**Hand-over note: rolling ruler for schools and offices**

The customer supplies school shops and office stationers and wants a 15 cm / 6 in ruler that rolls across the page. Pupils and draughting hobbyists should get several drawing tools in one. Expect 200,000 a year.

**What it must do**
- Measure 150 mm and 6 in along a drawing edge, with the work visible underneath.
- Draw parallel lines. After a 100 mm roll, the new line may be out of parallel by 1 mm at most over 150 mm.
- Show the distance rolled, in millimetres and in sixteenths of an inch, within 1.5 mm per 100 mm. The user must be able to set the reading before starting.
- Draw lines square to the edge, and circles up to 250 mm across with radii in centimetre and half-inch steps.
- Lay off angles through 180 degrees in steps of 5.
- Take sharpened pencils and 0.5 mm propelling pencils.

**Limits**
- Fit a pencil case pocket of 190 x 65 x 25 mm and weigh under 40 g.
- Roll with a push under 1 N when the hand rests on it with 2 N.
- Withstand 20 N when held down, and 100 N when somebody leans on the middle.
- Still roll after falling off a 0.75 m desk, whichever way it lands.
- Markings must not rub off among pens and keys.

**Money and maker**

The customer wants to pay no more than 0.60 euro ex works, assembled. The maker is a plastics moulder with its own toolroom. It has no printing line, and can spare about a minute of bench labour per ruler.

# The design

## What "parallel" asks of the roller

The edge stays parallel only if both ends travel equally. Two things spoil that: wheels of unequal diameter, and play between ruler and roller.

Suppose the wheels match within 0.05 mm on a 19.1 mm diameter and stand 87 mm apart. After 100 mm of travel, a 150 mm line is out by 100 x 0.05/19.1 x 150/87 = 0.45 mm. Bearings 95 mm apart, with 0.2 mm of pin play, would add up to 0.4 x 150/95 = 0.63 mm if the two pins shift fully, in opposite directions, between two lines. That would make 1.1 mm at the very worst, just over the 1 mm allowed. So the play is held to 0.15 mm at most, which makes 0.45 + 0.3 x 150/95 = 0.92 mm. A steady pull takes up the play the same way each time and leaves mostly the first term. With the wheels 50 mm apart, that term alone is 0.8 mm. So the wheels go as far apart as the grip allows, and they must turn as one.

| Question | Options | Decision |
|---|---|---|
| What rolls | Two free wheels; one full-length roller; two wheels joined by a drum | Free wheels can turn unequally. A full-length roller rubs its distance scale on the paper. The joined pair does neither. |
| Where it bears | Drum in saddles; small end pins | At 2 N and friction 0.3, saddles drag 2 x 0.3 x 8/9.55 = 0.5 N against 0.6 N of grip on the paper, so the wheels nearly skid. Pins of 1.3 mm radius drag 0.08 N. |
| Travel per turn | 50, 60 or 70 mm | 70 mm needs a 22.3 mm wheel and makes the ruler 25.7 mm high, over the limit. 50 mm fits, but needs more turns counted. 60 mm gives 22.5 mm. |
| Distance scale | Printed sheet in a clear tube; ticks moulded in a white drum | There is no printing line, and a sheet adds labour and can slip. Moulded ticks win. |
| Holding the roller | Screwed end caps; snap-in pins | Caps add pieces and bench time. Pins snap into the body. |

## A blade that is also a stencil

The blade is 166 mm long and 2 mm thick, with a 4 mm bevel down to a 1 mm drawing edge. The body rests on the wheels and this edge, sloping by under 1 degree, so the ticks near the edge lie almost on the paper. They are V-grooves in the underside, 0.35 mm wide and 0.15 mm deep, where pens and keys hardly reach them. They stop 0.3 mm short of the edge and leave it smooth.

Sixteen holes follow the centimetres, 6 mm behind the edge. Thirteen follow the half inches, 12.7 mm behind it. Each is 1.5 mm at the paper and opens to 3.4 mm on top, to guide a pencil point. One hole holds the pivot and another the pencil for circles. A pencil in one hole draws a square line as the ruler rolls.

The protractor has its own centre hole and a half-round slot, 8.5 to 11 mm in radius at the paper. Ticks stand every 5 degrees outside it. A fading rib stiffens each flank where the blade reaches beyond the hood.

## A hood that is grip, bearing and window

The hood is an inverted U, 99 mm long, moulded in one with the blade. Its 1.8 mm wall clears the treads by 0.65 mm. The axle sits so that the treads stand 0.6 mm below the underside, or 0.55 mm once the pin play is taken up.

Both hood ends step down to 7.5 mm above the axle. The treads stand 2 mm out of openings there, so a fingertip can set the reading. The openings also free the tops of the end walls, which can then spring during assembly.

A sight line inside the hood runs 2.2 mm above the drum. A raised lens over it enlarges the ticks across the hood. Beside the lens stands "+2 3/8 in a turn", in letters raised 0.3 mm, for inch readings beyond one turn.

## Keeping the pins in

Each 2.6 mm pin runs dry in a 2.7 mm hole. The toolroom trims both to within 0.025 mm, so the play is 0.15 mm at most. A ramp leads it up from below over a 0.7 mm barb. With one pin seated and pushed fully home, the other overlaps its barb by 0.55 mm. The end walls and the wheels' thin faces share that spring. With a 2.4 mm hole I estimate 45 N along the axle and a peak near 37 MPa in the acrylic, or 54 MPa at the tightest tolerance. The 2.7 mm hole leaves 13.8 mm of the end wall's height instead of 14.1 mm, which makes the peaks about 38 and 55 MPa. Acrylic breaks at about 70 MPa, so the snap is to be tested at that extreme too.

A pad on each end wall takes the hub's thrust and leaves 0.3 mm of total end play.

## Joining wheels and drum square

Each wheel is a cup over the drum's end, with a 7.5 mm lap. Eight undrafted ribs grip the 16 mm drum with 0.08 mm of interference, so they centre and square the wheel. Solvent cement fills the space between them. If a wheel skids under the 100 N lean, the torque is 50 x 0.3 x 9.55 = 143 N mm. Spread over 377 mm² at 8 mm radius, that is about 0.05 MPa in the cement.

The drum is hollow. A solid one would add 12 g and take the ruler to 42 g.

## Pieces and tooling

| Piece | Count | Material | Process and what it asks |
|---|---|---|---|
| Body | 1 | Clear acrylic | Injection moulded, parted at the underside. The core forms the hood's room and the scales, the cavity forms the conical holes and the lettering, and two small slides form the pin seats. Hood walls have 1.5 degrees of draft. |
| Wheel | 2 | Black ABS | Injection moulded along its axis. The outer 3 mm of tread has no draft and comes from the same half as the pin, so the two run true. |
| Drum | 1 | White ABS | Injection moulded with a core from each end. Two halves and two jaws each release a quarter of the scales. |

Polycarbonate would be tougher than acrylic, but it costs more and scratches sooner, so the price decides for acrylic. Both wheels come from one cavity: 400,000 a year at an assumed 15 s is about 1,700 hours, which one tool can do. No parts are bought in.

## Roller first, then snap

1. Wet the drum's ends with cement and press on both wheels in a jig that sets 93 mm over the hubs. Leave to set.
2. Hold the roller under the hood with its scales below the lens.
3. Push the left pin up its ramp into its seat.
4. Swing the right end up until that pin snaps in.
5. Roll away and back, and check that the edge meets its line.

## Check against the brief

The roller's stops, named below under the fall, are still to be modelled. They hold up release, and so do the stress in the wheel's floor and the customer's answer on the inch scale.

| Target | Verdict |
|---|---|
| 150 mm and 6 in along the edge, work visible | Millimetres: met. Inches: missed at the edge itself, because that scale starts 6 mm behind it. It is read over the work, through the clear blade. Will the customer accept that? At the edge its ticks would mix with the millimetres. |
| Parallel within 1 mm | To be tested. At the very worst, when the pins shift fully between two lines, it is 0.45 + 0.3 x 150/95 = 0.92 mm. Wheels that match within 0.05 mm account for the 0.45 mm, and 0.15 mm of pin play for the rest. A wheel match of 0.06 mm would use up the margin, so the first pairs are to be measured. |
| Distance within 1.5 mm per 100 mm | Millimetres: to be tested. A 0.1 mm diameter error gives 0.5 mm, and pin play up to 0.15 mm. Inches: to be tested. The scale alone would fail beyond one turn, so the hood's lettering tells the user to add 2 3/8 in for each full turn. That counts 0.54 mm too much per 100 mm, or 0.54 + 0.5 + 0.15 = 1.19 mm with the errors above. Parallax across the 2.2 mm between sight line and drum comes on top, so the test must include slanting views. |
| Reading can be set first | Met, by fingertip on either tread |
| Square lines; circles to 250 mm | Square lines: to be tested. Over 100 mm, wheel match and pin play can turn the ruler by 0.26/87 + 0.3/95 = 0.0062 rad, or 0.35 degrees, and end play can shift the line by 0.3 mm, or by 0.55 mm if the hood comes out long. Circles: the centimetre row reaches 300 mm across, but the treads skid as the ruler swings, so this is to be tested. |
| Angles, 180 degrees in steps of 5 | To be tested. Every step has its tick, but the slot is only about 10 mm from the centre, where a pencil mark 0.5 mm off is 3 degrees out. If users can't mark more closely than that, the slot needs a larger radius. |
| Pencils | To be tested with common makes |
| 190 x 65 x 25 mm | Met: 166 x 57.2 x 22.5 mm |
| Under 40 g | Met: 30 g |
| Push under 1 N | To be tested. The pins take 0.08 N, and the sliding edge adds some. |
| 20 N hold | Pins: met, with about 10 MPa at the root, even with all 20 N over one end, where ABS yields at about 41 MPa. Wheel floor: not shown. Its bending stress must be worked out for this load too. |
| 100 N lean | To be tested, and doubtful in the wheel's 1 mm floor, which passes the load from the pin to the drum and must still be checked. A 2.2 mm pin would see 50 N x 0.85 mm / 1.05 mm³ = 41 MPa at its root, about where ABS yields. So the pins are 2.6 mm: 50 x 0.85 / 1.73 = 25 MPa. |
| Fall from 0.75 m | Missed for a square fall on one end. The 8 g roller brings 59 mJ, and I estimate that 26 mJ unseats a pin, or 8 mJ at the loosest tolerance. It can be snapped back. Ribs inside the hood must stop the wheels before a pin leaves its seat, yet let the roller snap in. Snapping in bends both ends and a fall only one, so a narrow gap may serve both: it is to be worked out at both tolerance limits, then drop-tested. Other landings are to be tested. |
| Markings last | To be tested |
| One minute of labour | To be tested |
| 0.60 euro | Not costed. Three moulds, one wheel for both ends, no printing and no fasteners serve it. |

Other trade-offs:
- **Inch scale.** A turn is six whole centimetres but not whole inches. The inch scale ends at 2 5/16 in, its last gap is 1.26 mm instead of 1.59 mm, and it starts again each turn.
- **Wheel match.** It rests on pairing wheels from one cavity. An ordinary 0.1 mm moulding tolerance would not assure it.
- **Wheel fit.** The smallest drum in the largest cup leaves the ribs 0.12 mm loose. Only the shoulders and the jig then square the wheel.
- **End play.** A hood that comes out long can have 0.55 mm.
- **No numerals.** The scales have only ticks of different lengths, and the grooves are unfilled. Their contrast needs a reading test.

design.py (build123d, millimetres) builds the pieces and their assembly, and ends with product, the parts list, where each made piece names the folder of its shop programs. Its other words: bodies: what moves as one, the first standing still; joins: how the copies of a body hold; joints: a tree, each at 0 in the pose drawn; rolls: how it runs on the floor; order: each copy with the way it comes from, and how far; show: about six seconds of the product at work; along: threaded on before the wire is fixed; carries: the load of its use; yearly: how many are made in a year; spec: the ratings, loads, sizes and flows of such a product; turn: leaves its place by turning.

FILE: design.py
from functools import cache
from math import asin, atan, cos, degrees, hypot, pi, radians, tan

from build123d import *


# Blade: its underside is z = 0 and the roller's axis lies over y = 0
WALL = 2
BLADE_L, EDGE_Y, END_W, CORNER_R = 166, 45, 12.5, 1
NECK_X = 49
BEVEL_W = 4
EDGE_T, COVE_R = 1, 1
RIB_L, RIB_T, RIB_INSET = 19, 1.4, 1
RIB_H, RIB_TIP_H, RIB_BURIED = 4, 0.2, 3.5

# Scales and pencil holes
INCH = 25.4
SCALE_MM, SCALE_IN = 150, 6
ZERO_X = -SCALE_IN * INCH / 2
CM_ROW, INCH_ROW = 6, INCH / 2  # behind the drawing edge
MM_TICKS = {10: CM_ROW, 5: 3.8, 1: 2}  # every nth tick: its length
INCH_TICKS = {8: INCH_ROW - CM_ROW, 2: 3.3, 1: 2.5}
MIDDLE_LINE_L = 10
TICK_W, TICK_DEPTH = 0.35, 0.15
EDGE_MARGIN = 0.3  # the ticks stop short of the drawing edge and leave it smooth
TICK_SECTION = (0, TICK_DEPTH), (-TICK_W, -TICK_DEPTH), (TICK_W, -TICK_DEPTH)
HOLE_D, HOLE_TOP_D = 1.5, 3.4  # for a pencil's point
LAND = 0.5

# Protractor
PROTRACTOR_Y = 14
SLOT_R0, SLOT_R1, SLOT_FLARE = 8.5, 11, 1.7
DEGREE_STEP, DEGREE_R = 5, 16
DEGREE_TICKS = {10: 4, 5: 2}
RAY_R, RAY_ANGLE = 3, 30

# Wheel: a ribbed cup, cemented over the drum's end
TURN = 60  # travel in one turn: six whole centimetres
WHEEL_D, WHEEL_W, WHEEL_X = TURN / pi, 9.2, 36
TREAD_RIBS, TREAD_DEPTH = 72, 0.25
BAND_W = 3  # the outer band has no draft and runs on the paper; the rest of the tread falls away
CONE_H, HUB_D, HUB_END = 0.8, 4.4, 10.5
PIN_D, PIN_L, PIN_END_R = 2.6, 1.5, 0.1
ROLLER_WALL, ROLLER_DRAFT, ROOT_R = 1.2, 0.6, 0.3
FLOOR_T = 1  # the cup's floor springs as the pin passes its barb
CUP_DEPTH, CEMENT_PLAY, CUP_LEAD = WHEEL_W - FLOOR_T, 0.04, 0.2
CUP_RIBS, CUP_RIB_W, CRUSH = 8, 0.6, 0.08  # ribs without draft, tight by CRUSH on the drum's diameter, centre and square the cup
SHOULDER_W, SHOULDER_H = 0.4, 0.7  # a step on each rib seats the drum's end; wet with cement, it yields as a jig sets the length over the hubs within 0.05
LAP = CUP_DEPTH - SHOULDER_H

# Drum: one white tube that is marked directly
DRUM_D, DRUM_L = 16, 2 * (WHEEL_X + LAP)
BORE_D = DRUM_D - 2 * ROLLER_WALL
FLOOR_R = (DRUM_D + CEMENT_PLAY) / 2  # of the cup that takes its end
MOUTH_R = FLOOR_R + CUP_DEPTH * tan(radians(ROLLER_DRAFT))
CREST_R = (DRUM_D - CRUSH) / 2  # of the cup's ribs
DRUM_LINE_X, DRUM_LINE_GAP = 27.5, 0.7
DRUM_MM_TICKS = {10: 6, 5: 4, 1: 3}
DRUM_INCH_TICKS = {16: 7, 8: 5, 2: 3.2, 1: 2.3}
READING = 35  # millimetres under the sight line

# Hood: its ends are stepped down, so that the treads stand out for a fingertip and the end walls can spring
HOOD_R, HOOD_L, HOOD_FILLET = 12, 99, 2
HOOD_WALL, DRAFT, ROOM_FILLET = 1.8, 1.5, 1.2
STEP_X, STEP_FILLET, THUMB_W = 41, 1.5, 15
STEP_H, STEP_DRAFT, RIM_R = 7.5, 5, 0.6  # the step's height is over the axle
LENS_X, LENS_L, LENS_W, LENS_END_R = 18.5, 40, 11, 10
LENS_R, LENS_H, LENS_TAPER = 8.5, 1, 20
TURN_MARK, MARK_X, MARK_SIZE, MARK_H = "+2 3/8 in a turn", -20.5, 4, 0.3  # raised beside the lens, and lower than it
PROJECTION = 0.6  # of the treads below the underside
END_PLAY, PIN_PLAY, PAD_W = 0.3, 0.1, 6  # a pad on each end wall takes the hub's thrust
BARB, LEAD_IN_W, SWING = 0.7, 3.4, 6  # the roller is swung in by SWING degrees
SEAT_FLARE = 1.2  # a countersink outside each seat eases the notch in the springing wall
AXLE_Z = WHEEL_D / 2 - PROJECTION
STEP_Z = AXLE_Z + STEP_H
SEAT_D = PIN_D + PIN_PLAY
SLOPE = tan(radians(DRAFT))
PAD_X = WHEEL_X + HUB_END + END_PLAY / 2 + (AXLE_Z + HUB_D / 2) * SLOPE  # at its foot; it leans in toward the top of the hub
PIN_TIP_X = WHEEL_X + HUB_END + PIN_L
TILT = degrees(asin(WHEEL_D / 2 / hypot(EDGE_Y, AXLE_Z)) - atan(AXLE_Z / EDGE_Y))  # the drawing edge lies on the paper

ON_BASE = (Align.CENTER, Align.CENTER, Align.MIN)
FROM_FOOT = (Align.CENTER, Align.MIN)


def tick_length(number, lengths):
    return next(length for every, length in lengths.items() if number % every == 0)


@cache
def groove(length):
    """An engraved line that runs along +x in an underside at z = 0."""
    with BuildPart() as vee:
        with BuildSketch(Plane.YZ):
            Polygon(*TICK_SECTION, align=None)
        extrude(amount=length)
    return vee.part


def hood_shape(radius, length, edge_r, end_draft=DRAFT):
    """An inverted U about the roller's axis, this long at its foot, with draft and rounded ends."""
    foot = radius / cos(radians(DRAFT)) + AXLE_Z * SLOPE
    shoulder = Vector(0, AXLE_Z) + Vector(radius, 0).rotate(Axis.Z, DRAFT)
    with BuildPart() as shape:
        with BuildSketch(Plane.YZ):
            with BuildLine():
                Polyline((-shoulder.X, shoulder.Y), (-foot, 0), (foot, 0), shoulder)
                ThreePointArc(shoulder, (0, AXLE_Z + radius), (-shoulder.X, shoulder.Y))
            make_face()
        extrude(amount=length, both=True)
        with BuildSketch(Plane.XZ):
            Trapezoid(length, 3 * radius, 90 - end_draft, align=FROM_FOOT)
        extrude(amount=2 * radius, both=True, mode=Mode.INTERSECT)
        left, *_, right = shape.faces().sort_by(Axis.X)
        fillet([edge for end in (left, right) for edge in end.edges().sort_by(Axis.Z)[1:]], edge_r)
    return shape.part


def hood_room():
    """The room for the roller, with the thumb openings and the sight line. In each end wall a ramp leads a pin up over the barb."""
    lean = STEP_Z * SLOPE
    wall_x, thumb_x = HOOD_L / 2 - HOOD_WALL, STEP_X - lean
    barb_x, barb_z = PIN_TIP_X - BARB, AXLE_Z - SEAT_D / 2 - LAND
    with BuildPart() as room:
        add(hood_shape(HOOD_R - HOOD_WALL, 2 * wall_x, ROOM_FILLET))
        with BuildSketch(), GridLocations(wall_x + thumb_x, 0, 2, 1):  # thumb openings
            RectangleRounded(wall_x - thumb_x, THUMB_W + 2 * lean, ROOM_FILLET + lean)
        extrude(amount=STEP_Z + WALL, taper=DRAFT)
        with BuildSketch(), GridLocations(2 * PAD_X + WALL, 0, 2, 1):  # pads
            Rectangle(WALL, PAD_W)
        extrude(amount=2 * HOOD_R, taper=-DRAFT, mode=Mode.SUBTRACT)
        with BuildSketch():  # ramps
            Rectangle(2 * (PIN_TIP_X + END_PLAY), LEAD_IN_W)
        with BuildSketch(Plane.XY.offset(barb_z)):
            Rectangle(2 * barb_x, SEAT_D)
        ramps = loft()
        extrude(ramps.faces().sort_by(Axis.Z)[-1], amount=AXLE_Z - barb_z)
        with Locations((LENS_X - LENS_L / 2, 0, AXLE_Z + HOOD_R - HOOD_WALL)):  # sight line, close over the drum
            add(groove(LENS_L))
    return room.part


def pin_seat():
    """The hole through the right end wall, with its countersink"""
    start, end, radius = PAD_X - WALL / 2, HOOD_L / 2, SEAT_D / 2
    with BuildPart() as seat:
        with BuildSketch(Plane.XY.offset(AXLE_Z)):
            Polygon((start, 0), (end, 0), (end, radius + SEAT_FLARE), (end - SEAT_FLARE, radius), (start, radius), align=None)
        revolve(axis=Axis((0, 0, AXLE_Z), (1, 0, 0)))
    return seat.part


def hood():
    lens_base = AXLE_Z + HOOD_R - HOOD_WALL
    with BuildPart() as shell:
        add(hood_shape(HOOD_R, HOOD_L, HOOD_FILLET))
        split(bisect_by=Plane.XY.offset(STEP_Z), keep=Keep.BOTTOM)
        fillet(shell.faces().sort_by(Axis.Z)[-1].edges(), RIM_R)
        add(hood_shape(HOOD_R, 2 * (STEP_X + STEP_Z * tan(radians(STEP_DRAFT))), STEP_FILLET, STEP_DRAFT))
        with BuildPart():  # magnifying lens
            with BuildSketch(Plane.XY.offset(lens_base)), Locations((LENS_X, 0)):
                Rectangle(2 * LENS_L, LENS_W)
                SlotOverall(LENS_L, 2 * LENS_END_R, mode=Mode.INTERSECT)
            extrude(amount=2 * HOOD_WALL, taper=LENS_TAPER)
            with Locations((0, 0, AXLE_Z + HOOD_R + LENS_H - LENS_R)):
                Cylinder(LENS_R, HOOD_L, rotation=(0, 90, 0), mode=Mode.INTERSECT)
        with BuildSketch(Plane.XY.offset(AXLE_Z + HOOD_R - MARK_H)), Locations((MARK_X, 0)):  # lettering, rooted in the hood's top
            Text(TURN_MARK, font_size=MARK_SIZE)
        extrude(amount=2 * MARK_H)
    return shell.part


def blade():
    tip, neck = Vector(BLADE_L / 2, EDGE_Y - END_W), Vector(NECK_X, HOOD_R)
    with BuildPart() as plate:
        with BuildSketch() as plan:
            Polygon((0, 0), (NECK_X, 0), neck, tip, (tip.X, EDGE_Y), (0, EDGE_Y), align=None)
            fillet(plan.vertices().group_by(Axis.X)[-1], CORNER_R)
            mirror(about=Plane.YZ)
        extrude(amount=WALL)
        with BuildSketch(Plane.YZ):  # bevel of the drawing edge
            Polygon((EDGE_Y, EDGE_T), (EDGE_Y, WALL), (EDGE_Y - BEVEL_W, WALL), align=None)
        extrude(amount=BLADE_L, both=True, mode=Mode.SUBTRACT)
        with BuildSketch(Plane.YZ), Locations((HOOD_R + COVE_R, WALL + COVE_R)):  # blend into the hood
            Rectangle(COVE_R, COVE_R, align=Align.MAX)
            Circle(COVE_R, mode=Mode.SUBTRACT)
        extrude(amount=HOOD_L / 2 - HOOD_FILLET, both=True)

        along = (tip - neck).normalized()  # a fading rib along each flank
        inward = along.rotate(Axis.Z, 90)
        root = Plane(neck + inward * RIB_INSET + Vector(0, 0, WALL), x_dir=inward, z_dir=along)
        for distance, height in ((-RIB_BURIED, RIB_H), (RIB_L, RIB_TIP_H)):
            with BuildSketch(root.offset(distance)):
                Trapezoid(RIB_T, height, 90 - DRAFT, align=FROM_FOOT)
        mirror(loft(), about=Plane.YZ)

        cm_holes = [(ZERO_X + mm, EDGE_Y - CM_ROW) for mm in range(0, SCALE_MM + 1, 10)]
        inch_holes = [(ZERO_X + n * INCH / 2, EDGE_Y - INCH_ROW) for n in range(2 * SCALE_IN + 1)]
        cone = 2 * degrees(atan((HOLE_TOP_D - HOLE_D) / 2 / (WALL - LAND)))
        with Locations((0, 0, WALL)), Locations(*cm_holes, *inch_holes, (0, PROTRACTOR_Y)):
            CounterSinkHole(HOLE_D / 2, HOLE_TOP_D / 2, counter_sink_angle=cone)

        inner, outer = SLOT_R0 - SLOT_FLARE, SLOT_R1 + SLOT_FLARE  # protractor slot: a half ring, run on to the hood
        with BuildSketch(Plane.XZ.offset(-PROTRACTOR_Y)) as slot:
            Polygon((SLOT_R0, 0), (SLOT_R1, 0), (SLOT_R1, LAND), (outer, WALL), (outer, 2 * WALL),
                    (inner, 2 * WALL), (inner, WALL), (SLOT_R0, LAND), align=None)
        revolve(axis=Axis((0, PROTRACTOR_Y, 0), (0, 0, 1)), revolution_arc=180, mode=Mode.SUBTRACT)
        run_on = extrude(slot.sketch, amount=PROTRACTOR_Y - HOOD_R, dir=(0, -1, 0), mode=Mode.SUBTRACT)
        mirror(run_on, about=Plane.YZ, mode=Mode.SUBTRACT)
    return plate.part


def graduations():
    """The lines of the metric scale, the inch scale and the protractor. They lie in the underside, next to the paper."""
    edge, cm_row, inch_row, centre = (Pos(0, y) for y in (EDGE_Y - EDGE_MARGIN, EDGE_Y - CM_ROW, EDGE_Y - INCH_ROW, PROTRACTOR_Y))
    lines = [edge * Pos(ZERO_X + mm, 0) * Rot(Z=-90) * groove(tick_length(mm, MM_TICKS) - EDGE_MARGIN) for mm in range(SCALE_MM + 1)]
    for n in range(16 * SCALE_IN + 1):
        length = INCH_TICKS[2] if n == 8 * SCALE_IN else tick_length(n, INCH_TICKS)  # short over the protractor
        lines.append(cm_row * Pos(ZERO_X + n * INCH / 16, 0) * Rot(Z=-90) * groove(length))
    lines.append(cm_row * Pos(ZERO_X, 0) * groove(SCALE_IN * INCH))
    lines.append(inch_row * Pos(-MIDDLE_LINE_L / 2, 0) * groove(MIDDLE_LINE_L))
    lines += [inch_row * Pos(x, 0) * groove((SCALE_IN - 1) * INCH / 2) for x in (ZERO_X, INCH / 2)]
    for angle in range(0, 181, DEGREE_STEP):
        lines.append(centre * Rot(Z=angle) * Pos(DEGREE_R, 0) * Rot(Z=180) * groove(tick_length(angle, DEGREE_TICKS)))
    for angle in (0, RAY_ANGLE, 90, 180 - RAY_ANGLE, 180):
        start = RAY_R if angle % 90 else HOLE_D / 2
        lines.append(centre * Rot(Z=angle) * Pos(start, 0) * groove(SLOT_R0 - start))
    return lines


def make_body():
    with BuildPart() as body:
        add(blade())
        add(hood())
        add(hood_room(), mode=Mode.SUBTRACT)
        with PolarLocations(0, 2):
            add(pin_seat(), mode=Mode.SUBTRACT)
        add(graduations(), mode=Mode.SUBTRACT)
    return body.part


def make_wheel():
    """The cup's mouth is z = 0, and the pin points along +z."""
    hub_r, face_r = HUB_D / 2, WHEEL_D / 2 - TREAD_DEPTH - ROOT_R
    with BuildPart() as wheel:
        with BuildSketch(Plane.XY.offset(WHEEL_W - BAND_W)) as tread:
            Polygon(*[Vector(WHEEL_D / 2 - TREAD_DEPTH * (n % 2), 0).rotate(Axis.Z, n * 180 / TREAD_RIBS) for n in range(2 * TREAD_RIBS)], align=None)
        extrude(amount=BAND_W)
        extrude(tread.sketch, amount=BAND_W - WHEEL_W, taper=ROLLER_DRAFT)
        with BuildSketch(Plane.XZ) as nose:  # coned face, hub and pin
            Polygon((0, WHEEL_W), (face_r, WHEEL_W), (hub_r, WHEEL_W + CONE_H), (hub_r, HUB_END), (PIN_D / 2, HUB_END),
                    (PIN_D / 2, HUB_END + PIN_L), (0, HUB_END + PIN_L), align=None)
            fillet(nose.vertices().group_by(Axis.Y)[-1].sort_by(Axis.X)[-1], PIN_END_R)
        revolve(axis=Axis.Z)
        with BuildSketch(Plane.XZ) as cup:
            Polygon((0, 0), (MOUTH_R + CUP_LEAD, 0), (MOUTH_R, CUP_LEAD), (FLOOR_R, CUP_DEPTH), (hub_r, CUP_DEPTH + CONE_H), (0, CUP_DEPTH + CONE_H), align=None)
            fillet(cup.vertices().filter_by_position(Axis.Y, CUP_DEPTH, CUP_DEPTH), ROOT_R)
        revolve(axis=Axis.Z, mode=Mode.SUBTRACT)
        with BuildSketch(Plane.XZ):  # centring rib, with its lead-in and its shoulder
            Polygon((MOUTH_R, CUP_LEAD), (CREST_R, 3 * CUP_LEAD), (CREST_R, LAP), (CREST_R - SHOULDER_W, LAP),
                    (CREST_R - SHOULDER_W, CUP_DEPTH + CONE_H), (MOUTH_R, CUP_DEPTH + CONE_H), align=None)
        rib = extrude(amount=CUP_RIB_W / 2, both=True, mode=Mode.PRIVATE)
        with PolarLocations(0, CUP_RIBS):
            add(rib)
    return wheel.part


def drum_angle(travel):
    return 360 * travel / TURN


def make_drum():
    """About the x axis, with the zero of both distance scales on top."""
    radius = DRUM_D / 2
    with BuildPart() as drum:
        Cylinder(radius, DRUM_L, rotation=(0, 90, 0))
        with BuildSketch(Plane.YZ.offset(DRUM_L / 2)):  # bore, drawn from both ends
            Circle(BORE_D / 2)
        bore = extrude(amount=-DRUM_L / 2, taper=ROLLER_DRAFT, mode=Mode.SUBTRACT)
        mirror(bore, about=Plane.YZ, mode=Mode.SUBTRACT)
        with BuildSketch(), Locations((DRUM_LINE_X, -radius)):  # line between the two scales
            Polygon(*TICK_SECTION, align=None)
        revolve(axis=Axis.X, mode=Mode.SUBTRACT)
        metric = Pos(DRUM_LINE_X + DRUM_LINE_GAP, 0, radius) * Rot(X=180)
        inches = Pos(DRUM_LINE_X - DRUM_LINE_GAP, 0, radius) * Rot(Y=180)
        ticks = [Rot(X=-drum_angle(mm)) * metric * groove(tick_length(mm, DRUM_MM_TICKS)) for mm in range(TURN)]
        ticks += [Rot(X=-drum_angle(n * INCH / 16)) * inches * groove(tick_length(n, DRUM_INCH_TICKS)) for n in range(int(TURN / INCH * 16) + 1)]
        add(ticks, mode=Mode.SUBTRACT)
    return drum.part


if __name__ == "__main__":
    body, wheel, drum = make_body(), make_wheel(), make_drum()
    axle = Location((0, 0, WHEEL_D / 2))
    roller = axle * Rot(X=drum_angle(READING))
    wheel_place = Plane.YZ.offset(WHEEL_X).location
    assembly = Compound(children=[
        axle * Rot(X=-TILT) * Pos(0, 0, -AXLE_Z) * body,  # Body-1
        roller * drum,  # Drum-1
        roller * wheel_place * wheel,  # Wheel-1
        roller * Rot(Z=180) * wheel_place * wheel,  # Wheel-2
    ])

product = {
    "name": "Rolling ruler",
    "yearly": 200000,
    "pieces": {
        "Body": {"folder": "body", "material": "acrylic", "finish": "clear"},
        "Drum": {"folder": "drum", "material": "ABS", "finish": "white plastic"},
        "Wheel": {"folder": "wheel", "material": "ABS", "finish": "black plastic"},
    },
    "bodies": {"frame": ["Body-1"], "roller": ["Drum-1", "Wheel-1", "Wheel-2"]},
    "joins": [
        ["Wheel-1", "Drum-1", "glue"],  # solvent cement between the centring ribs, ABS on ABS
        ["Wheel-2", "Drum-1", "glue"],
        ["Wheel-1", "Body-1", "snap"],  # each pin snaps over its barb, and then turns freely in its seat
        ["Wheel-2", "Body-1", "snap"],
    ],
    "joints": [{"name": "axle", "type": "hinge", "on": "frame", "moves": "roller", "at": [0, 0, WHEEL_D / 2], "axis": [1, 0, 0]}],
    "rolls": {"along": [0, -1, 0], "wheels": [["axle", "Wheel-1", "Wheel-2"]]},  # the drawing edge slides on the paper
    "order": [
        {"put": ["Body-1"]},
        {"group": "roller", "steps": [
            {"put": ["Drum-1"]},
            {"put": ["Wheel-1"], "from": [1, 0, 0], "travel": 2 * CUP_DEPTH},
            {"put": ["Wheel-2"], "from": [-1, 0, 0], "travel": 2 * CUP_DEPTH},
        ]},
        {"put": ["@roller"], "from": [0, 0, -1], "travel": 2 * HOOD_R,  # the left pin goes up its ramp first, then the right one is swung up
         "turn": {"at": [-PAD_X, 0, WHEEL_D / 2], "axis": [0, 1, 0], "angle": SWING}},
    ],
    "show": [
        {"move": {"roll": 20}, "seconds": 1.2},
        {"move": {"roll": 40}, "seconds": 1.2},
        {"move": {"roll": 60}, "seconds": 1.2},
        {"move": {"roll": 0}, "seconds": 2.4},
    ],
    "carries": [{"on": ["Body-1"], "newtons": 20}],
    "spec": {
        "size": [BLADE_L, 57, 22.5],
        "grams": 30,
        "loads": [{"on": "Body-1", "newtons": 100, "way": [0, 0, -1], "at": [0, 0, WHEEL_D / 2 + HOOD_R + LENS_H]}],  # a hand leans on the hood
    },
}
